**Hand-over after customer visit: relief cartridge for mobile hydraulics**

The customer builds loaders and cranes. Shocks on the cylinder and motor lines burst hoses, and when a load overruns, the same lines run empty. They want one screw-in relief cartridge valve per line. It limits the pressure from port 1 to port 2 and lets oil flow back freely from port 2 to port 1.

**Volume:** 10,000 a year. **Factory cost:** under 25 euros.

**Fit**
- Their manifolds have the size 10 two-port cavity: 7/8-14 UNF, port 1 at the end, port 2 at the side. The 15.87 mm nose bore starts 24 mm under the seat face, below a 20 degree lead-in, and is clear to 35 mm.
- At most 90 mm above the seat face at any setting.
- Fitted with a 1 inch spanner at 34 to 41 Nm. Set with a 1/4 inch hexagon key, then locked.

**Performance**
- Setting 60 to 220 bar, measured at 15 L/min.
- 100 L/min at no more than 40 bar above the setting.
- Shut again at 85% of the setting or higher.
- Leakage under 1 cm³/min up to 60% of the setting, so that cylinders don't creep.
- Reverse flow starts below 3 bar; 100 L/min takes under 20 bar.
- 260 bar on either port without yielding.
- No hunting with half a litre of oil in the line.

**Duty and surroundings**
- Shocks of under a second, a few hundred a day.
- Mineral oil, 15 to 400 cSt, filtered to 25 microns. Outdoors, with rain and washing.
- Fitters adjust it on live machines. Whatever they turn must not be able to leave the valve under pressure.

**Our side:** a usual valve maker's shop, with milling, grinding, honing, lathes, presses, heat treatment, broaching and test stands. Suppliers cover castings, forgings, sintered and moulded parts, plating, springs, seals and standard parts.

The designer's answer:

**What the valve has to survive**

1. **Loads.** At 260 bar, pressure up to the thread's 22.2 mm pushes the cartridge out with 26 × 388 mm² = 10 kN. At 220 bar and 100 L/min the oil takes up 22 MPa × 0.00167 m³/s = 37 kW. That is bearable only because each shock lasts under a second. I rate the valve itself at 289 bar, 11% above the brief, and work the loads below at the brief's 260 bar.

**Holding 220 bar, yet opening backwards at 3 bar**

2. **A pilot stage, not a direct spring.** A poppet on a 10.5 mm seat (86.6 mm²) needs 22 × 86.6 = 1,905 N. Even a spring of 4 mm wire on a 14 mm mean coil is stressed to 8 × 1,905 × 14 / (π × 4³) = 1,061 MPa before curvature is counted. The same spring would block reverse flow, because 3 bar on the whole nose bore gives only 59 N. A separate check valve beside the relief seat would need a second passage of about 10 mm, and the nose bore is 15.87 mm. So line pressure holds one poppet shut, a light spring returns it, and a small ball valve sets the pressure.

3. **Areas of the main poppet.** The guide is 12 mm and the seat 10.5 mm. Inlet pressure behind the poppet therefore holds it shut, metal on metal. Without the 3 mm stem through it, the areas are 106 and 79.5 mm², so it lifts when the chamber falls below 75% of inlet pressure. Port 2 acts on the 26.5 mm² ring between seat and guide. The main spring's 2.3 N and about 1.2 N of seal drag give 3.5 / 26.5 = 1.3 bar to start reverse flow.

4. **A sensing piston instead of a fixed feed hole.** With a fixed hole, the poppet opens only while pilot flow keeps up the pressure drop. Here a 3 mm piston carries the feed through its stem. When the ball lifts, the piston rises, meets the ball after 2.6 mm and holds it open. At 2.75 mm it shuts the feed, so the chamber must empty and the poppet follows. Total stroke is 4 mm, which leaves 1.25 mm of poppet lift in relief. The price is a pressure that rises with lift.

**Setting the pressure without snapping or hunting**

5. **Ball and spring.** A 7 mm ball seals on a 3.4 mm edge, 9.1 mm². That is more than the piston's 7.1 mm², so the piston alone cannot throw the ball open. The pilot spring has 2 mm wire, 7.5 coils and 29.8 N/mm. Over 6.5 mm of adjustment it gives 21 to 215 N, so the ball opens at 23 to 237 bar. With the pin lifting the ball 1.4 mm at the top setting, the load is 257 N and the stress 1.35 × 8 × 257 × 9 / (π × 2³) = 990 MPa. I therefore order the spring steel as chrome-silicon wire. The ends are ground.

6. **Damping.** Pilot oil passes two flats on the piston's land (0.26 mm²) and two on the pilot poppet's rim. It then drains through the stop sleeve and down four flutes in the cage to port 2.

**An adjuster that cannot be blown out**

7. **Fitted from inside.** A screw put in from the top would need a retaining ring against 26 × 143 mm² = 3.7 kN. Instead the adjuster has a 13.42 mm head below an M12 × 1.25 thread, and the body's shoulder stops it. Inward, it stops on the stop sleeve. The travel is 5.2 turns.

**One stack, clamped by one thread**

8. **Clamping.** The cage screws into the body with M17 × 1 and clamps pilot seat and stop sleeve against a ledge. At 24 Nm, dry, that is 24 / (0.2 × 0.017) = 7 kN. No retaining rings are needed, and ground diameters keep the pieces in line.

9. **The most loaded section** is the body's neck under the shoulder, 19.6 outside and 16 inside, 101 mm². Clamping (7 kN), fitting torque (9.2 kN) and 260 bar in the bore (5.2 kN) add up to 21.4 kN, or 213 MPa. An oiled cage thread would clamp with about 11 kN and raise this to about 250 MPa, so it is degreased and assembled dry. The mounting thread will be oily in the field: 41 Nm then pulls with about 14 kN, not 9.2, and the neck sees about 260 MPa. The body's bar must therefore be ordered cold-drawn, which yields at about 375 MPa in this size. Just below, between the root of the mounting thread (about 19.9) and the M17 thread, only about 85 mm² is left. The mounting thread has taken up part of the load by there, so I expect a similar stress.

**Hard steel only where oil is sealed or metered**

10. **Materials follow the cost aim.** Cage and main poppet are 16MnCr5, case-hardened; sensing piston and pilot seat are hardened 100Cr6. Body, stop sleeve, pilot poppet, adjuster and locknut are free-cutting 11SMnPb30. A bought ball pressed into a soft pilot poppet replaces a hardened, ground cone. A bought slipper ring seals the main poppet, so its 0.015 mm play need not do so.

11. **Bar turning.** At 10,000 a year, forged or sintered blanks would still need every bore, thread and seat cut.

**Making**
- Body: hexagon bar, 25.4 across flats; bores step down from one end, adjuster thread tapped from the other; zinc plated.
- Cage: turned, cross-drilled, fluted, hardened, honed and ground. A 13 mm gallery lets the hone run out.
- Main poppet: turned, hardened; guide and cone ground in one holding.
- Sensing piston: turned, slotted, hardened; stem and land ground in line.
- Pilot seat: turned, hardened, honed, ground; sealing edge lapped on a raised boss.
- Stop sleeve and pilot poppet: turned and deburred; the sleeve is cross-drilled, the poppet's flats are milled.
- Adjuster: turned, socket broached, zinc plated.
- Locknut: turned from hexagon bar, zinc plated.
- Bought: ball, four O-rings, two back-up rings, slipper ring. Both springs are coiled to our sizes.

**Assembly**
1. Fit the adjuster's seals and screw it into the body from below.
2. Drop in the stop sleeve, the pilot spring, and the pilot poppet with its ball pressed in.
3. Put the sealed main poppet, sensing piston and main spring into the cage; press in the pilot seat.
4. Screw the cage in to 24 Nm with a six-pin collar in its side holes.
5. Run on the locknut; fit the outer seals over a sleeve.
6. Set on the test stand, lock, and check leakage and reverse flow.

**Check against the brief**
- Cavity: met. The nose ends 31.5 mm under the seat, and the cage's belt stays over 0.7 mm above the lead-in, measured along the axis.
- Height: met, 79.4 mm with the adjuster fully out.
- Spanner and key: met, 25.4 mm hexagon and 6.4 mm socket.
- Nothing leaves under pressure: met. The body's shoulder keeps the adjuster in. Oil (3.7 kN) and 12 Nm on the key (5 kN) press its head against that stop with 8.7 kN. That puts about 136 MPa of shear on the 1.7 mm lip above the head's groove (64 mm²), under two thirds of what cold-drawn bar bears, so the adjuster's bar must be ordered cold-drawn too; the locknut can be taken off, but no oil acts on it.
- Setting 60 to 220 bar: to be tested. I estimate 37 to 266 bar at 15 L/min.
- Rise at 100 L/min: to be tested. I estimate about 30 bar at the lowest settings and less above.
- Shutting at 85%: missed below a setting of about 120 bar, where I estimate down to about 75%. Above that it should hold. The pilot spring must be softer and the ball's sealing edge narrower, though still wider than the piston; both have to be worked out together, and may cost adjuster travel and steadiness.
- Leakage: to be tested. The two metal seats, the chamber's seals and the nose O-ring can weep.
- Reverse flow: to be tested. The start works out at 1.3 bar; I estimate about 14 bar at full flow.
- 260 bar and 41 Nm without yielding: to be tested together, on an oiled mounting thread, with the neck and the threaded wall just below it as the places to watch.
- Hunting: to be tested. Half a litre should be steady; under 0.2 L in rigid lines I expect it to hunt, worst in hot oil.
- Weather: to be tested. The exposed steel is zinc plated.
- Shocks a day, and oil filtered to 25 microns: to be tested, for wear of the seats and for sticking in the 0.015 mm plays.
- Cost: not costed. Soft steel for five pieces, bar turning and bought sealing parts serve it.

One trade-off and one hazard remain. Pressure rises by some 40 to 50 bar per millimetre of poppet lift. The damping flats also slow the valve in cold oil, so shocks at low settings will peak well above the setting. That can burst a hose and can't stay: the piston's land must be shorter and both pairs of flats deeper, with sizes to be worked out and peaks measured at 60 bar in 400 cSt oil, though the valve may then hunt more readily in hot oil. The model below, like the estimates above, still has the old land, flats, pilot spring and ball edge, and can't be released until all four are changed.

design.py (build123d, millimetres) builds the pieces and their assembly, and ends with product, the parts list, where each made piece names the folder of its shop programs. Its other words: bodies: what moves as one, the first standing still; joins: how the copies of a body hold; joints: a tree, each at 0 in the pose drawn; after: joints that move first; holds_by: the pair that keeps a setting, or hand, or load; flexible: thin and springy; stops: copies that meet at the end of a range; followers: pushed along until they touch; springs: their two ends; order: each copy with the way it comes from, and how far; show: about six seconds of the product at work; stands: false if it is held, hung or bolted down; mounted: what a wall, door or bench holds; comes_out: pulls right out; part_of: the larger machine; yearly: how many are made in a year; spec: the ratings, loads, sizes and flows of such a product; tolerances: datums, sizes and fits that matter, by piece.

FILE: design.py
"""Screw-in relief cartridge, size 10: pilot operated from port 1 (nose) to port 2 (side), free flow back."""
from math import ceil, cos, radians, sin, sqrt, tan

from build123d import *


# Size 10 two-port cavity
MOUNT_D, MOUNT_PITCH, MOUNT_L = 22.23, 1.814, 14.5  # 7/8-14 UNF-2A
NOSE_D, NOSE_BORE_FROM, CAVITY_LEAD = 15.82, 24, 20  # in the cavity's 15.87 bore, which starts 24 under the seat, below a 20 degree lead-in
SHOULDER = 31.5  # above the nose

EDGE, FINE_EDGE = 0.3, 0.15  # broken edges; fine ones round faces that bear
POINT = 118  # twist drills
ROOT_R = 0.5  # inside corners of hardened pieces
UNDERCUT, UNDERCUT_FLAT, UNDERCUT_W = 0.1, 0.8, 1.4  # run-out for the grinding wheel

# Seals and their grooves; the O-rings are drawn stretched onto them, but round, not squeezed
BODY_CORD, NECK_D, NECK_W = 2.46, 19.6, 2.6  # AS568-910
NOSE_CORD, NOSE_GROOVE_D, NOSE_GROOVE_W, NOSE_BACKUP_T = 1.78, 13.3, 3.6, 1.25  # AS568-014
HEAD_CORD, HEAD_GROOVE_D, HEAD_GROOVE_W, HEAD_BACKUP_T = 1.5, 11.1, 3.1, 1  # 10.5 x 1.5
POPPET_CORD, POPPET_GROOVE_D, POPPET_GROOVE_W = 1, 9.3, 1.4  # 9 x 1
SLIPPER_BORE, SLIPPER_W = 11, 1.3  # PTFE ring over it, with about 1.2 N of drag
SCARF_W, SCARF_SLOPE = 0.1, 22  # cut through the back-up rings

# Cage, from the nose up
CAGE_L = 30.5
NOSE_LIP, NOSE_LEAD = 1.2, 0.6  # under the seal
BELT_FROM = SHOULDER - NOSE_BORE_FROM + 0.7
BELT_D, BELT_TO = 17, 11
WAIST_D, WAIST_FROM, WAIST_TO = 16.2, 11.8, 15
PORT_D, PORT_Z, PORTS, PORT_TURN = 4, 9.5, 6, 20
SLEEVE_D = 14.8  # necks of the cage, pilot seat and foot of the stop sleeve: pilot oil drains round them
CAGE_THREAD_D, CAGE_PITCH, CAGE_THREAD_FROM, CAGE_THREAD_TO = 17, 1, 17.5, 25.5  # M17 x 1
CENTRING_D, CENTRING_FROM = 15.97, 27.2  # ground band that centres the cage in the body's bore
FLUTES, FLUTE_D, FLUTE_ROOT_D, FLUTE_TURN = 4, 5, 14.6, 45  # lead pilot oil past band and thread
INLET_D, SEAT_Z, SEAT_SLOPE = 10.5, 6.3, 30
GALLERY_D, GALLERY_TO, GALLERY_SLOPE = 13, 10.8, 70
GUIDE_D, GUIDE_LEAD_D, GUIDE_LEAD_L = 12, 12.7, 1  # with a lead-in for the slipper ring
LAP_PLAY = 0.015  # of poppet and piston

# Main poppet, from its tip
POPPET_L, POPPET_TIP_D = 14.5, 9.5  # 45 degree cone
POCKET_D, POPPET_FLOOR = 8.5, 10
POPPET_GROOVE_AT = 7.6

# Sensing piston, from under its head
STEM_D, STEM_L = 3, 14.5
PISTON_HEAD_D, PISTON_HEAD_T, STEP_D, PIN_D = 7.5, 1.5, 6, 2
LAND_PLAY, LAND_L, PIN_TIP_L = 0.03, 1.5, 1.6  # a land guides the pin in the orifice, and stops short of the ball's seat
SLOT_W, SLOT_AF, SLOT_RISE = 1.5, 1.4, 0.8  # two slots, which run on under the head
COVE_W = 1.3  # half-round groove that feeds the slots; its lower edge meters all round
NOTCH_AF = 2.7  # two flats on the land pass the pilot oil; they run on as notches, so that the step cannot shut the throat
BALL_GAP, STROKE = 2.6, 4  # lifts at which the pin meets the ball and the step stops
SLOT_LAP = BALL_GAP + 0.15  # the feed shuts only once the pin holds the ball, so the poppet follows from no lift

# Pilot seat, from under its flange
PLUG_L, PLUG_PRESS, PLUG_LEAD, FLANGE_T = 5.5, 0.02, 0.6, 1.5
REGISTER_D, REGISTER_H = 11.48, 1.5  # ground: centres the stop sleeve, and so the ball
BOSS_D, BOSS_H = 6, 0.2
ORIFICE_D = STEM_D  # equal areas, so that a falling chamber pressure does not pull the piston on
BALL_SEAT_D, BALL_SEAT_SLOPE = 3.4, 60  # the ball seals on the rim of a ground chamfer, wider than the piston, so that it does not snap open
THROAT_D, PLUG_FLOOR = 4.2, -3.2  # the orifice's chamfer, in the floor of the main spring's pocket

# Stop sleeve, from its foot: clamps the pilot seat, guides the pilot poppet and stops the adjuster
CHAMBER_D, BAND_D, BAND_FROM = 11.5, 15.94, 10.5
DRAIN_D, DRAIN_Z = 2.5, 8.2  # cross hole for the pilot oil, above the travel of the pilot poppet's rim

# Pilot poppet, from its nose
BALL_D, BALL_HOLE_D, BALL_SUNK = 7, 6.97, 0.8  # ball pressed into a reamed pocket
PILOT_D, PILOT_L = 10, 4
RIM_D, RIM_L = 11.4, 2 * BALL_SUNK  # a narrow rim round the ball's centre: it tilts with the spring and cannot wedge
RIM_AF = 10.8  # pilot oil passes two flats on the rim, which damp the stage in hot and cold oil alike
SPIGOT_D, SPIGOT_L, SPIGOT_LEAD = 6.7, 3, 0.8  # spring guides here and on the adjuster

# Springs: wire, outside, active coils, free length
MAIN_WIRE, MAIN_OD, MAIN_COILS, MAIN_FREE = 0.5, 7.5, 6, 17.5  # 0.31 N/mm, reverse flow from 1.3 bar
PILOT_WIRE, PILOT_OD, PILOT_COILS, PILOT_FREE = 2, 11, 7.5, 30.7  # 29.8 N/mm, about 35 to 265 bar at 15 L/min

# Adjuster, from under its head
SCREW_D, SCREW_PITCH, SCREW_L = 12, 1.25, 40.9  # M12 x 1.25
TIP_D, TIP_L, TIP_CHAMFER, TIP_TAPER = 10.4, 6.8, 0.8, 1.2
HEAD_D, HEAD_L, HEAD_LIP, HEAD_LEAD = 13.42, 6.5, 1.7, 1
RELIEF_D, RELIEF_W = 10.2, 2
SOCKET_AF, SOCKET_L = 6.4, 8  # for a 1/4 inch hexagon key
SOCKET_DRILL, SOCKET_DRILL_L, SOCKET_SINK = 6.45, 9.5, 7.8
SET_TRAVEL = 3.25  # each way from 150 bar, about five turns in all

# Locknut
NUT_AF, NUT_T, NUT_CORNER_D, NUT_FACE_D, NUT_SINK, NUT_TURN = 19, 4.2, 21, 18.8, 13.4, 23

# Body, from its shoulder
BODY_AF, BODY_D, BODY_TOP, SHOULDER_EDGE = 25.4, 25.3, 57.2, 0.1
HEX_FROM, HEX_TO, HEX_SLOPE = 9.5, 44, 20
ROUND_TO, COLLAR_FROM, COLLAR_D, COLLAR_CHAMFER = 52.5, 53.5, 22.4, 0.5
COLLAR_GROOVES, COLLAR_GROOVE_D = ((COLLAR_FROM, 0.5), (55.1, 0.4)), 21.4  # lower side, width
CAGE_BORE_D, CAGE_TAP_L = 16, 9.5
BORE_D, BORE_LEAD_D, BORE_LEAD_L, SCREW_TAP_L = 13.5, 14.1, 1, 12.25

# Heights above the nose, valve shut
POPPET_Z = SEAT_Z - (INLET_D - POPPET_TIP_D) / 2
PISTON_Z = POPPET_Z + POPPET_FLOOR
PLUG_Z = CAGE_L + PLUG_FLOOR
SEAT_TOP = FLANGE_T + REGISTER_H + BOSS_H  # above the cage
STOP_Z = CAGE_L + FLANGE_T
BALL_Z = CAGE_L + SEAT_TOP + sqrt(BALL_D**2 - BALL_SEAT_D**2) / 2
PILOT_Z = BALL_Z - BALL_SUNK
NUT_Z = SHOULDER + BODY_TOP
SCREW_Z = NUT_Z - SCREW_TAP_L - SET_TRAVEL - HEAD_L
MAIN_SPRING_Z, PILOT_SPRING_Z = PISTON_Z + PISTON_HEAD_T, PILOT_Z + PILOT_L

# Sizes that follow
MAIN_FITTED, PILOT_FITTED = PLUG_Z - MAIN_SPRING_Z, SCREW_Z - PILOT_SPRING_Z
STEP_TOP = PLUG_Z - STROKE - PISTON_Z
PIN_TOP = BALL_Z - BALL_D / 2 - BALL_GAP - PISTON_Z
LAND_TO = PIN_TOP - PIN_TIP_L
COVE_AT = COVE_W / 2 - POPPET_FLOOR - SLOT_LAP
RELIEF_LIFT = STROKE - SLOT_LAP
BALL_HOLE_TIP = BALL_SUNK + BALL_D / 2 / cos(radians(90 - POINT / 2))
STOP_L = SCREW_Z - SET_TRAVEL - STOP_Z
LEDGE = STOP_Z + STOP_L - SHOULDER
BORE_END = BODY_TOP - SCREW_TAP_L
POPPET_D, GROUND_STEM_D, PLUG_D = GUIDE_D - LAP_PLAY, STEM_D - LAP_PLAY, GUIDE_D + PLUG_PRESS
LAND_D = ORIFICE_D - LAND_PLAY
FLUTE_R = (FLUTE_ROOT_D + FLUTE_D) / 2
BODY_CORNER_D = BODY_AF / cos(radians(30))


def rise(d0, d1, angle=45):
    """Height of a cone between two diameters, its angle taken from the flat."""
    return abs(d1 - d0) / 2 * tan(radians(angle))


def point(d):
    """Height of a twist drill's point."""
    return rise(0, d, 90 - POINT / 2)


def undercut(d):
    """A ground diameter's run-out, under a shoulder at height 0."""
    return [(d, -UNDERCUT_W), (d - 2 * UNDERCUT, -UNDERCUT_FLAT), (d - 2 * UNDERCUT, 0, ROOT_R)]


# Turned outlines from below: (diameter, height), and a radius where a square corner is rounded
HEX_RISE = rise(BODY_D, BODY_CORNER_D, HEX_SLOPE)
BODY_LOWER = [(NECK_D, -MOUNT_L), (MOUNT_D, -MOUNT_L + rise(NECK_D, MOUNT_D)),
              (MOUNT_D, -NECK_W - rise(NECK_D, MOUNT_D)), (NECK_D, -NECK_W), (NECK_D, 0),
              (BODY_D - 2 * SHOULDER_EDGE, 0), (BODY_D, SHOULDER_EDGE),
              (BODY_D, HEX_FROM), (BODY_CORNER_D, HEX_FROM + HEX_RISE)]
BODY_UPPER = [(BODY_CORNER_D, HEX_TO - HEX_RISE), (BODY_D, HEX_TO), (BODY_D, ROUND_TO), (COLLAR_D, COLLAR_FROM),
              (COLLAR_D, BODY_TOP - COLLAR_CHAMFER), (COLLAR_D - 2 * COLLAR_CHAMFER, BODY_TOP)]
BODY_INSIDE = [(CAGE_THREAD_D + 2 * EDGE, -MOUNT_L), (CAGE_THREAD_D, EDGE - MOUNT_L), (CAGE_THREAD_D, CAGE_TAP_L - MOUNT_L),
               (CAGE_BORE_D, CAGE_TAP_L - MOUNT_L), (CAGE_BORE_D, LEDGE), (BORE_LEAD_D, LEDGE),
               (BORE_D, LEDGE + BORE_LEAD_L), (BORE_D, BORE_END), (SCREW_D, BORE_END),
               (SCREW_D, BODY_TOP - EDGE), (SCREW_D + 2 * EDGE, BODY_TOP)]

THREAD_RISE = rise(SLEEVE_D, CAGE_THREAD_D)
CAGE_NOSE = [(NOSE_D - NOSE_LEAD, 0), (NOSE_D, NOSE_LEAD), (NOSE_D, BELT_FROM),
             (BELT_D, BELT_FROM + rise(NOSE_D, BELT_D, 90 - CAVITY_LEAD))]
CAGE_SHANK = [(BELT_D, BELT_TO), (WAIST_D, WAIST_FROM), (WAIST_D, WAIST_TO), (SLEEVE_D, WAIST_TO + rise(SLEEVE_D, WAIST_D)),
              (SLEEVE_D, CAGE_THREAD_FROM), (CAGE_THREAD_D, CAGE_THREAD_FROM + THREAD_RISE),
              (CAGE_THREAD_D, CAGE_THREAD_TO - THREAD_RISE), (SLEEVE_D, CAGE_THREAD_TO),
              (SLEEVE_D, CENTRING_FROM - rise(SLEEVE_D, CENTRING_D)), (CENTRING_D, CENTRING_FROM),
              (CENTRING_D, CAGE_L - EDGE), (CENTRING_D - 2 * EDGE, CAGE_L)]
CAGE_INSIDE = [(INLET_D + 2 * EDGE, 0), (INLET_D, EDGE), (INLET_D, SEAT_Z),
               (GALLERY_D, SEAT_Z + rise(INLET_D, GALLERY_D, SEAT_SLOPE)), (GALLERY_D, GALLERY_TO),
               (GUIDE_D, GALLERY_TO + rise(GUIDE_D, GALLERY_D, GALLERY_SLOPE)),
               (GUIDE_D, CAGE_L - GUIDE_LEAD_L), (GUIDE_LEAD_D, CAGE_L)]

POPPET_OUTSIDE = [(POPPET_TIP_D, 0), (POPPET_D, rise(POPPET_TIP_D, POPPET_D)),
                  (POPPET_D, POPPET_L - EDGE), (POPPET_D - 2 * EDGE, POPPET_L)]
POPPET_INSIDE = [(STEM_D, 0), (STEM_D, POPPET_FLOOR - ROOT_R), (STEM_D + 2 * ROOT_R, POPPET_FLOOR),
                 (POCKET_D, POPPET_FLOOR, ROOT_R), (POCKET_D, POPPET_L)]

LAND_RISE = rise(PIN_D, LAND_D)
PISTON_LOWER = [(STEM_D - 2 * EDGE, -STEM_L), (GROUND_STEM_D, EDGE - STEM_L),
                *undercut(GROUND_STEM_D), (PISTON_HEAD_D, 0)]
PISTON_UPPER = [(PISTON_HEAD_D, PISTON_HEAD_T), (STEP_D, PISTON_HEAD_T, EDGE), (STEP_D, STEP_TOP - EDGE),
                (STEP_D - 2 * EDGE, STEP_TOP), (PIN_D, STEP_TOP, ROOT_R), (PIN_D, LAND_TO - LAND_L - LAND_RISE),
                (LAND_D, LAND_TO - LAND_L), (LAND_D, LAND_TO), (PIN_D, LAND_TO + LAND_RISE),
                (PIN_D, PIN_TOP - FINE_EDGE), (PIN_D - 2 * FINE_EDGE, PIN_TOP)]

SEAT_LOWER = [(PLUG_D - 2 * EDGE, -PLUG_L), (PLUG_D, PLUG_LEAD - PLUG_L), *undercut(PLUG_D), (SLEEVE_D, 0)]
SEAT_UPPER = [(SLEEVE_D, FLANGE_T), (REGISTER_D, FLANGE_T, ROOT_R), (REGISTER_D, SEAT_TOP - BOSS_H - FINE_EDGE),
              (REGISTER_D - 2 * FINE_EDGE, SEAT_TOP - BOSS_H), (BOSS_D + 2 * BOSS_H, SEAT_TOP - BOSS_H), (BOSS_D, SEAT_TOP)]
SEAT_INSIDE = [(POCKET_D, -PLUG_L), (POCKET_D, PLUG_FLOOR, ROOT_R), (THROAT_D, PLUG_FLOOR),
               (ORIFICE_D, PLUG_FLOOR + rise(THROAT_D, ORIFICE_D)),
               (ORIFICE_D, SEAT_TOP - rise(ORIFICE_D, BALL_SEAT_D, BALL_SEAT_SLOPE)), (BALL_SEAT_D, SEAT_TOP)]

STOP_OUTSIDE = [(SLEEVE_D - 2 * FINE_EDGE, 0), (SLEEVE_D, FINE_EDGE), (SLEEVE_D, BAND_FROM - rise(SLEEVE_D, BAND_D)),
                (BAND_D, BAND_FROM), (BAND_D, STOP_L - FINE_EDGE), (BAND_D - 2 * FINE_EDGE, STOP_L)]
STOP_INSIDE = [(CHAMBER_D + 2 * ROOT_R, 0), (CHAMBER_D, ROOT_R), (CHAMBER_D, STOP_L)]

PILOT_LOWER = [(RIM_D - 2 * FINE_EDGE, 0), (RIM_D, FINE_EDGE), (RIM_D, RIM_L - FINE_EDGE), (RIM_D - 2 * FINE_EDGE, RIM_L)]
PILOT_UPPER = [(PILOT_D, RIM_L), (PILOT_D, PILOT_L), (SPIGOT_D, PILOT_L),
               (SPIGOT_D, PILOT_L + SPIGOT_L - SPIGOT_LEAD), (SPIGOT_D - 2 * SPIGOT_LEAD, PILOT_L + SPIGOT_L)]

SCREW_LOWER = [(SPIGOT_D - 2 * SPIGOT_LEAD, -SPIGOT_L), (SPIGOT_D, SPIGOT_LEAD - SPIGOT_L), (SPIGOT_D, 0),
               (HEAD_D - 2 * FINE_EDGE, 0), (HEAD_D, FINE_EDGE)]
SCREW_UPPER = [(HEAD_D, HEAD_L - HEAD_LEAD), (HEAD_D - 2 * FINE_EDGE, HEAD_L), (RELIEF_D, HEAD_L), (RELIEF_D, HEAD_L + RELIEF_W),
               (SCREW_D, HEAD_L + RELIEF_W + rise(RELIEF_D, SCREW_D)), (SCREW_D, SCREW_L - TIP_L - TIP_TAPER),
               (TIP_D, SCREW_L - TIP_L), (TIP_D, SCREW_L - TIP_CHAMFER), (TIP_D - 2 * TIP_CHAMFER, SCREW_L)]

NUT_CHAMFER = rise(NUT_FACE_D, NUT_CORNER_D, 30)
NUT_OUTSIDE = [(NUT_FACE_D, 0), (NUT_CORNER_D, NUT_CHAMFER), (NUT_CORNER_D, NUT_T - NUT_CHAMFER), (NUT_FACE_D, NUT_T)]
NUT_INSIDE = [(NUT_SINK, 0), (SCREW_D, rise(SCREW_D, NUT_SINK, 30)),
              (SCREW_D, NUT_T - rise(SCREW_D, NUT_SINK, 30)), (NUT_SINK, NUT_T)]

CORNER = (Align.MIN, Align.MIN)
ON_BASE = (Align.CENTER, Align.CENTER, Align.MIN)


def half(outline):
    """An outline's half section, closed on the axis."""
    corners = [(0, outline[0][1]), *((d / 2, z) for d, z, *_ in outline), (0, outline[-1][1])]
    with BuildSketch() as section:
        Polygon(*dict.fromkeys(corners), align=None)
        for d, z, radius in (corner for corner in outline if len(corner) == 3):
            fillet(section.vertices().sort_by_distance((d / 2, z))[0], radius)
    return section.sketch


def make_body():
    with BuildPart() as body:
        with BuildSketch(Plane.XZ):
            add(half(BODY_LOWER + BODY_UPPER))
            add(half(BODY_INSIDE), mode=Mode.SUBTRACT)
            for z, width in COLLAR_GROOVES:
                with Locations((COLLAR_GROOVE_D / 2, z)):
                    Rectangle(COLLAR_D, width, align=CORNER, mode=Mode.SUBTRACT)
        revolve()
        with BuildSketch():
            RegularPolygon(BODY_AF / 2, 6, major_radius=False)
        extrude(amount=BODY_TOP, both=True, mode=Mode.INTERSECT)
    return body.part


def make_cage():
    with BuildPart() as cage:
        with BuildSketch(Plane.XZ):
            add(half(CAGE_NOSE + CAGE_SHANK))
            add(half(CAGE_INSIDE), mode=Mode.SUBTRACT)
            with Locations((NOSE_GROOVE_D / 2, NOSE_LIP)):
                Rectangle(NOSE_D, NOSE_GROOVE_W, align=CORNER, mode=Mode.SUBTRACT)
        revolve()
        with Locations((0, 0, PORT_Z)), PolarLocations(0, PORTS):
            with Locations(Rot(Y=90)):
                Cylinder(PORT_D / 2, BELT_D, align=ON_BASE, mode=Mode.SUBTRACT)
        with BuildSketch(Plane.XY.offset(CAGE_THREAD_FROM)):
            with PolarLocations(FLUTE_R, FLUTES, FLUTE_TURN):
                Circle(FLUTE_D / 2)
        extrude(amount=CAGE_L, mode=Mode.SUBTRACT)
    return cage.part


def make_main_poppet():
    with BuildPart() as poppet:
        with BuildSketch(Plane.XZ):
            add(half(POPPET_OUTSIDE))
            add(half(POPPET_INSIDE), mode=Mode.SUBTRACT)
            with Locations((POPPET_GROOVE_D / 2, POPPET_GROOVE_AT)):
                Rectangle(POPPET_D, POPPET_GROOVE_W, align=CORNER, mode=Mode.SUBTRACT)
        revolve()
    return poppet.part


def make_sensing_piston():
    with BuildPart() as piston:
        with BuildSketch(Plane.XZ):
            add(half(PISTON_LOWER + PISTON_UPPER))
            with Locations((STEM_D / 2, COVE_AT)):
                Circle(COVE_W / 2, mode=Mode.SUBTRACT)
        revolve()
        for side in (Plane.YZ, Plane.YZ.rotated((0, 0, 180))):
            with BuildSketch(side.offset(SLOT_AF / 2)):
                with Locations((0, (COVE_AT + SLOT_RISE) / 2)):
                    SlotOverall(SLOT_RISE - COVE_AT, SLOT_W, rotation=90)
            extrude(amount=PISTON_HEAD_D, mode=Mode.SUBTRACT)
            with BuildSketch(side.offset(NOTCH_AF / 2)):
                with Locations((0, (STEP_TOP - SLOT_RISE + PIN_TOP) / 2)):
                    SlotOverall(PIN_TOP - STEP_TOP + SLOT_RISE, SLOT_W, rotation=90)
            extrude(amount=STEP_D, mode=Mode.SUBTRACT)
    return piston.part


def make_pilot_seat():
    with BuildPart() as seat:
        with BuildSketch(Plane.XZ):
            add(half(SEAT_LOWER + SEAT_UPPER))
            add(half(SEAT_INSIDE), mode=Mode.SUBTRACT)
        revolve()
    return seat.part


def make_stop_sleeve():
    with BuildPart() as sleeve:
        with BuildSketch(Plane.XZ):
            add(half(STOP_OUTSIDE))
            add(half(STOP_INSIDE), mode=Mode.SUBTRACT)
        revolve()
        with Locations((0, 0, DRAIN_Z)):
            Cylinder(DRAIN_D / 2, BAND_D, rotation=(0, 90, 0), mode=Mode.SUBTRACT)
    return sleeve.part


def make_pilot_poppet():
    with BuildPart() as poppet:
        with BuildSketch(Plane.XZ):
            add(half(PILOT_LOWER + PILOT_UPPER))
            add(half([(BALL_HOLE_D, 0), (BALL_HOLE_D, BALL_HOLE_TIP - point(BALL_HOLE_D)), (0, BALL_HOLE_TIP)]), mode=Mode.SUBTRACT)
        revolve()
        with BuildSketch():
            Rectangle(2 * RIM_D, RIM_AF)
        extrude(amount=PILOT_L + SPIGOT_L, mode=Mode.INTERSECT)
    return poppet.part


def make_adjuster():
    floor = SCREW_L - SOCKET_DRILL_L
    with BuildPart() as screw:
        with BuildSketch(Plane.XZ):
            add(half(SCREW_LOWER + SCREW_UPPER))
            add(half([(0, floor - point(SOCKET_DRILL)), (SOCKET_DRILL, floor),
                      (SOCKET_DRILL, SCREW_L - rise(SOCKET_DRILL, SOCKET_SINK)), (SOCKET_SINK, SCREW_L)]), mode=Mode.SUBTRACT)
            with Locations((HEAD_GROOVE_D / 2, HEAD_LIP)):
                Rectangle(HEAD_D, HEAD_GROOVE_W, align=CORNER, mode=Mode.SUBTRACT)
        revolve()
        with BuildSketch(Plane.XY.offset(SCREW_L)):
            RegularPolygon(SOCKET_AF / 2, 6, major_radius=False)
        extrude(amount=-SOCKET_L, mode=Mode.SUBTRACT)
    return screw.part


def make_locknut():
    with BuildPart() as nut:
        with BuildSketch(Plane.XZ):
            add(half(NUT_OUTSIDE))
            add(half(NUT_INSIDE), mode=Mode.SUBTRACT)
        revolve()
        with BuildSketch():
            RegularPolygon(NUT_AF / 2, 6, major_radius=False)
        extrude(amount=NUT_T, mode=Mode.INTERSECT)
    return nut.part


def tube(outer, inner, length):
    with BuildPart() as ring:
        Cylinder(outer / 2, length, align=ON_BASE)
        Hole(inner / 2)
    return ring.part


def make_main_spring():
    return tube(MAIN_OD, MAIN_OD - 2 * MAIN_WIRE, MAIN_FITTED)


def make_pilot_spring():
    return tube(PILOT_OD, PILOT_OD - 2 * PILOT_WIRE, PILOT_FITTED)


def make_o_ring(groove_d, cord):
    with BuildPart() as ring:
        Torus((groove_d + cord) / 2, cord / 2)
    return ring.part


def make_backup_ring(outer, inner, thickness):
    with BuildPart() as ring:
        add(tube(outer, inner, thickness))
        with Locations((0, outer / 2, thickness / 2)):
            Box(outer, inner, SCARF_W, rotation=(0, SCARF_SLOPE, 0), mode=Mode.SUBTRACT)
    return ring.part


def make_slipper_ring():
    return tube(GUIDE_D, SLIPPER_BORE, SLIPPER_W)


def make_ball():
    with BuildPart() as ball:
        Sphere(BALL_D / 2)
    return ball.part


BODY_RING_Z = SHOULDER - NECK_W + BODY_CORD / 2 * tan(radians(45 / 2))  # against the thread's flank
NOSE_BACKUP_Z = NOSE_LIP + NOSE_GROOVE_W - NOSE_BACKUP_T
HEAD_BACKUP_Z = SCREW_Z + HEAD_LIP + HEAD_GROOVE_W - HEAD_BACKUP_T
POPPET_SEAL_Z = POPPET_Z + POPPET_GROOVE_AT

if __name__ == "__main__":
    assembly = Compound(children=[
        Pos(Z=SHOULDER) * make_body(),  # Body-1
        Rot(Z=PORT_TURN) * make_cage(),  # Cage-1
        Pos(Z=POPPET_Z) * make_main_poppet(),  # Main poppet-1
        Pos(Z=POPPET_SEAL_Z + POPPET_CORD / 2) * make_o_ring(POPPET_GROOVE_D, POPPET_CORD),  # Poppet O-ring-1
        Pos(Z=POPPET_SEAL_Z) * make_slipper_ring(),  # Poppet slipper ring-1
        Pos(Z=PISTON_Z) * make_sensing_piston(),  # Sensing piston-1
        Pos(Z=MAIN_SPRING_Z) * make_main_spring(),  # Main spring-1
        Pos(Z=CAGE_L) * make_pilot_seat(),  # Pilot seat-1
        Pos(Z=STOP_Z) * make_stop_sleeve(),  # Stop sleeve-1
        Pos(Z=BALL_Z) * make_ball(),  # Pilot ball-1
        Pos(Z=PILOT_Z) * make_pilot_poppet(),  # Pilot poppet-1
        Pos(Z=PILOT_SPRING_Z) * make_pilot_spring(),  # Pilot spring-1
        Pos(Z=SCREW_Z) * make_adjuster(),  # Adjuster-1
        Pos(Z=NUT_Z) * Rot(Z=NUT_TURN) * make_locknut(),  # Locknut-1
        Pos(Z=HEAD_BACKUP_Z - HEAD_CORD / 2) * make_o_ring(HEAD_GROOVE_D, HEAD_CORD),  # Adjuster O-ring-1
        Pos(Z=HEAD_BACKUP_Z) * make_backup_ring(HEAD_D, HEAD_GROOVE_D, HEAD_BACKUP_T),  # Adjuster back-up ring-1
        Pos(Z=BODY_RING_Z) * make_o_ring(NECK_D, BODY_CORD),  # Body O-ring-1
        Pos(Z=NOSE_BACKUP_Z - NOSE_CORD / 2) * make_o_ring(NOSE_GROOVE_D, NOSE_CORD),  # Nose O-ring-1
        Pos(Z=NOSE_BACKUP_Z) * make_backup_ring(NOSE_D, NOSE_GROOVE_D, NOSE_BACKUP_T),  # Nose back-up ring-1
    ])


def thread(male, d, pitch, z0, z1):
    return {"male": male, "d": d, "pitch": pitch, "from": [0, 0, z0], "to": [0, 0, z1]}


FREE_CUTTING, CASE_STEEL, BEARING_STEEL = "free-cutting steel 11SMnPb30", "case-hardening steel 16MnCr5", "bearing steel 100Cr6"
UP, DOWN = [0, 0, 1], [0, 0, -1]
ON_AXIS = {"at": [0, 0, 0], "axis": UP}
SET_TURN = 360 * SET_TRAVEL / SCREW_PITCH
NUT_SLACK = 360 * ceil(SET_TRAVEL / SCREW_PITCH)
NUT_OFF = 360 * ceil((SCREW_Z + SCREW_L - NUT_Z) / SCREW_PITCH)
PORT_1 = [INLET_D / 3, 0, 1]
PORT_2 = [SLEEVE_D / 2 * cos(radians(PORT_TURN)), SLEEVE_D / 2 * sin(radians(PORT_TURN)), PORT_Z]
RATED_BAR = 289
OIL = {"of": "hydraulic oil", "bar": RATED_BAR, "in": PORT_1, "out": PORT_2}

product = {
    "name": "Pilot-operated relief cartridge valve with reverse-flow check, size 10",
    "yearly": 10000,
    "part_of": "hydraulic manifold",
    "stands": False,
    "mounted": ["Body-1"],
    "pieces": {
        "Body": {"folder": "body", "material": FREE_CUTTING, "finish": "zinc steel", "threads": [
            thread(True, MOUNT_D, MOUNT_PITCH, -MOUNT_L, -NECK_W),
            thread(False, CAGE_THREAD_D, CAGE_PITCH, -MOUNT_L, CAGE_TAP_L - MOUNT_L),
            thread(False, SCREW_D, SCREW_PITCH, BORE_END, BODY_TOP)]},
        "Cage": {"folder": "cage", "material": CASE_STEEL, "finish": "steel, oiled", "threads": [
            thread(True, CAGE_THREAD_D, CAGE_PITCH, CAGE_THREAD_FROM, CAGE_THREAD_TO)]},
        "Main poppet": {"folder": "main_poppet", "material": CASE_STEEL, "finish": "steel, oiled"},
        "Sensing piston": {"folder": "sensing_piston", "material": BEARING_STEEL, "finish": "steel, oiled"},
        "Pilot seat": {"folder": "pilot_seat", "material": BEARING_STEEL, "finish": "steel, oiled"},
        "Stop sleeve": {"folder": "stop_sleeve", "material": FREE_CUTTING, "finish": "steel, oiled"},
        "Pilot poppet": {"folder": "pilot_poppet", "material": FREE_CUTTING, "finish": "steel, oiled"},
        "Adjuster": {"folder": "adjuster", "material": FREE_CUTTING, "finish": "zinc steel", "threads": [
            thread(True, SCREW_D, SCREW_PITCH, HEAD_L + RELIEF_W, SCREW_L - TIP_L)]},
        "Locknut": {"folder": "locknut", "material": FREE_CUTTING, "finish": "zinc steel", "threads": [
            thread(False, SCREW_D, SCREW_PITCH, 0, NUT_T)]},
        "Main spring": {"folder": "main_spring", "material": "spring steel", "finish": "steel, oiled"},
        # chrome-silicon wire with ground ends
        "Pilot spring": {"folder": "pilot_spring", "material": "spring steel", "finish": "steel, oiled"},
        "Pilot ball": {"bought": f"BALL {BALL_D}"},
        "Body O-ring": {"bought": "O-ring AS568-910, 19.18 x 2.46, NBR 90", "material": "rubber NBR", "finish": "black rubber"},
        "Nose O-ring": {"bought": "O-ring AS568-014, 12.42 x 1.78, NBR 90", "material": "rubber NBR", "finish": "black rubber"},
        "Adjuster O-ring": {"bought": "O-ring 10.5 x 1.5, NBR 90", "material": "rubber NBR", "finish": "black rubber"},
        "Poppet O-ring": {"bought": "O-ring 9 x 1, NBR 70", "material": "rubber NBR", "finish": "black rubber"},
        # slipper and back-up rings are carbon-filled, and stiffer than plain PTFE
        "Poppet slipper ring": {"bought": "piston slipper seal 12 x 11 x 1.3, carbon-filled PTFE", "material": "PTFE",
                                "finish": "dark grey plastic", "flexible": True},
        "Nose back-up ring": {"bought": "scarf-cut back-up ring for AS568-014, carbon-filled PTFE", "material": "PTFE",
                              "finish": "dark grey plastic", "flexible": True},
        "Adjuster back-up ring": {"bought": "scarf-cut back-up ring 11.1 x 13.5 x 1, carbon-filled PTFE", "material": "PTFE",
                                  "finish": "dark grey plastic", "flexible": True},
    },
    # the flats on land and rim meter the pilot oil
    "tolerances": {
        "Sensing piston": {"features": [{"at": [side * NOTCH_AF / 2, 0, LAND_TO - LAND_L / 2], "place": 0.01} for side in (1, -1)]},
        "Pilot poppet": {"features": [{"at": [0, side * RIM_AF / 2, RIM_L / 2], "place": 0.015} for side in (1, -1)]},
    },
    "bodies": {
        "frame": ["Body-1"],
        "adjuster": ["Adjuster-1", "Adjuster O-ring-1", "Adjuster back-up ring-1"],
        "locknut": ["Locknut-1"],
        "poppet": ["Main poppet-1", "Poppet O-ring-1", "Poppet slipper ring-1"],
        "piston": ["Sensing piston-1"],
        "pilot": ["Pilot poppet-1", "Pilot ball-1"],
    },
    # the cage is tightened to 24 N m by a six-pin collar in its ports, and clamps pilot seat and stop sleeve with 7 kN;
    # 2 kN of that stay at 289 bar and lock it, so no compound comes near the flutes
    "joins": [["Pilot seat-1", "Cage-1", "press"], ["Pilot ball-1", "Pilot poppet-1", "press"]],
    "joints": [
        {"name": "setting", "type": "screw", "on": "frame", "moves": "adjuster", **ON_AXIS, "pitch": SCREW_PITCH,
         "range": [-SET_TURN, SET_TURN], "after": {"lock": NUT_SLACK}, "holds_by": ["Locknut-1", "Body-1"]},
        # counted at the drawn setting: the nut seats wherever the adjuster stands
        {"name": "lock", "type": "screw", "on": "adjuster", "moves": "locknut", **ON_AXIS, "pitch": SCREW_PITCH,
         "range": [0, NUT_OFF], "comes_out": True},
        # poppet and piston share one stroke: their two lifts together end at it
        {"name": "main lift", "type": "slide", "on": "frame", "moves": "poppet", **ON_AXIS, "range": [0, STROKE], "holds_by": "load"},
        {"name": "piston lift", "type": "slide", "on": "poppet", "moves": "piston", **ON_AXIS, "range": [0, STROKE], "holds_by": "load"},
        # as far as the pin lifts the ball; above that only the spring holds it
        {"name": "pilot lift", "type": "slide", "on": "frame", "moves": "pilot", **ON_AXIS, "range": [0, STROKE - BALL_GAP],
         "holds_by": "load"},
    ],
    "followers": [{"joint": "pilot lift", "between": ["Pilot ball-1", "Sensing piston-1"], "toward": -1}],
    "stops": [
        {"joint": "setting", "at": SET_TURN, "between": ["Adjuster-1", "Body-1"]},
        {"joint": "setting", "at": -SET_TURN, "between": ["Adjuster-1", "Stop sleeve-1"]},
        {"joint": "lock", "at": 0, "between": ["Locknut-1", "Body-1"]},
        {"joint": "main lift", "at": 0, "between": ["Main poppet-1", "Cage-1"]},
        {"joint": "main lift", "at": STROKE, "between": ["Sensing piston-1", "Pilot seat-1"]},
        {"joint": "piston lift", "at": 0, "between": ["Sensing piston-1", "Main poppet-1"]},
        {"joint": "piston lift", "at": STROKE, "between": ["Sensing piston-1", "Pilot seat-1"]},
        {"joint": "pilot lift", "at": 0, "between": ["Pilot ball-1", "Pilot seat-1"]},
    ],
    "springs": [
        {"copy": "Main spring-1", "from": ["piston", [0, 0, MAIN_SPRING_Z]], "to": ["frame", [0, 0, PLUG_Z]]},
        {"copy": "Pilot spring-1", "from": ["pilot", [0, 0, PILOT_SPRING_Z]], "to": ["adjuster", [0, 0, SCREW_Z]]},
    ],
    # built nose up; adjuster, cage and locknut are screwed along their straight moves, and the seals go over a sleeve
    "order": [
        {"put": ["Body-1"]},
        {"group": "adjuster", "steps": [
            {"put": ["Adjuster-1"]},
            {"put": ["Adjuster back-up ring-1"], "from": DOWN, "travel": 15},
            {"put": ["Adjuster O-ring-1"], "from": DOWN, "travel": 15}]},
        {"put": ["@adjuster"], "from": DOWN, "travel": 95},
        {"put": ["Stop sleeve-1"], "from": DOWN, "travel": 50},
        {"put": ["Pilot spring-1"], "from": DOWN, "travel": 55},
        {"group": "pilot", "steps": [{"put": ["Pilot poppet-1"]}, {"put": ["Pilot ball-1"], "from": DOWN, "travel": 8}]},
        {"put": ["@pilot"], "from": DOWN, "travel": 35},
        {"group": "poppet", "steps": [
            {"put": ["Main poppet-1"]},
            {"put": ["Poppet O-ring-1"], "from": DOWN, "travel": 12},
            {"put": ["Poppet slipper ring-1"], "from": DOWN, "travel": 12}]},
        {"group": "main stage", "steps": [
            {"put": ["Cage-1"]},
            {"put": ["@poppet"], "from": UP, "travel": 30},
            {"put": ["Sensing piston-1"], "from": UP, "travel": 35},
            {"put": ["Main spring-1"], "from": UP, "travel": 25},
            {"put": ["Pilot seat-1"], "from": UP, "travel": 10}]},
        {"put": ["@main stage"], "from": DOWN, "travel": 25},
        {"put": ["Locknut-1"], "from": UP, "travel": 25},
        {"put": ["Body O-ring-1"], "from": DOWN, "travel": 35},
        {"put": ["Nose back-up ring-1"], "from": DOWN, "travel": 10},
        {"put": ["Nose O-ring-1"], "from": DOWN, "travel": 10},
    ],
    "show": [
        {"move": {"lock": NUT_SLACK}, "seconds": 1},
        {"move": {"setting": -SET_TURN}, "seconds": 1},
        {"move": {"setting": 0}, "seconds": 1},
        {"move": {"lock": 0}, "seconds": 1},
        {"move": {"piston lift": SLOT_LAP}, "seconds": 0.4},
        {"move": {"main lift": RELIEF_LIFT}, "seconds": 0.6},
        {"move": {"main lift": 0, "piston lift": 0}, "seconds": 0.5},
        {"move": {"main lift": BALL_GAP}, "seconds": 0.5},
        {"move": {"main lift": 0}, "seconds": 0.5},
    ],
    "spec": {
        "size": [BODY_CORNER_D, BODY_AF, SCREW_Z + SCREW_L],
        "grams": 285,
        "mates": [["Body-1", "cartridge 10", [0, 0, SHOULDER], UP]],
        "loads": [{"in": "Cage-1", "bar": RATED_BAR}, {"in": "Body-1", "bar": RATED_BAR},
                  {"joint": "setting", "newton_metres": 12}],  # a hand's full force on the key, against a stop
        "flows": [{**OIL, "open": {"main lift": RELIEF_LIFT, "piston lift": SLOT_LAP}, "shut": {"main lift": 0},
                   "bore": 5.4},  # relief: 114 L/min at 72 bar
                  {**OIL, "in": PORT_2, "out": PORT_1, "open": {"main lift": BALL_GAP}, "shut": {"main lift": 0},
                   "bore": 8},  # reverse flow
                  {**OIL, "open": {"pilot lift": STROKE - BALL_GAP}, "shut": {"pilot lift": 0}}],
    },
}
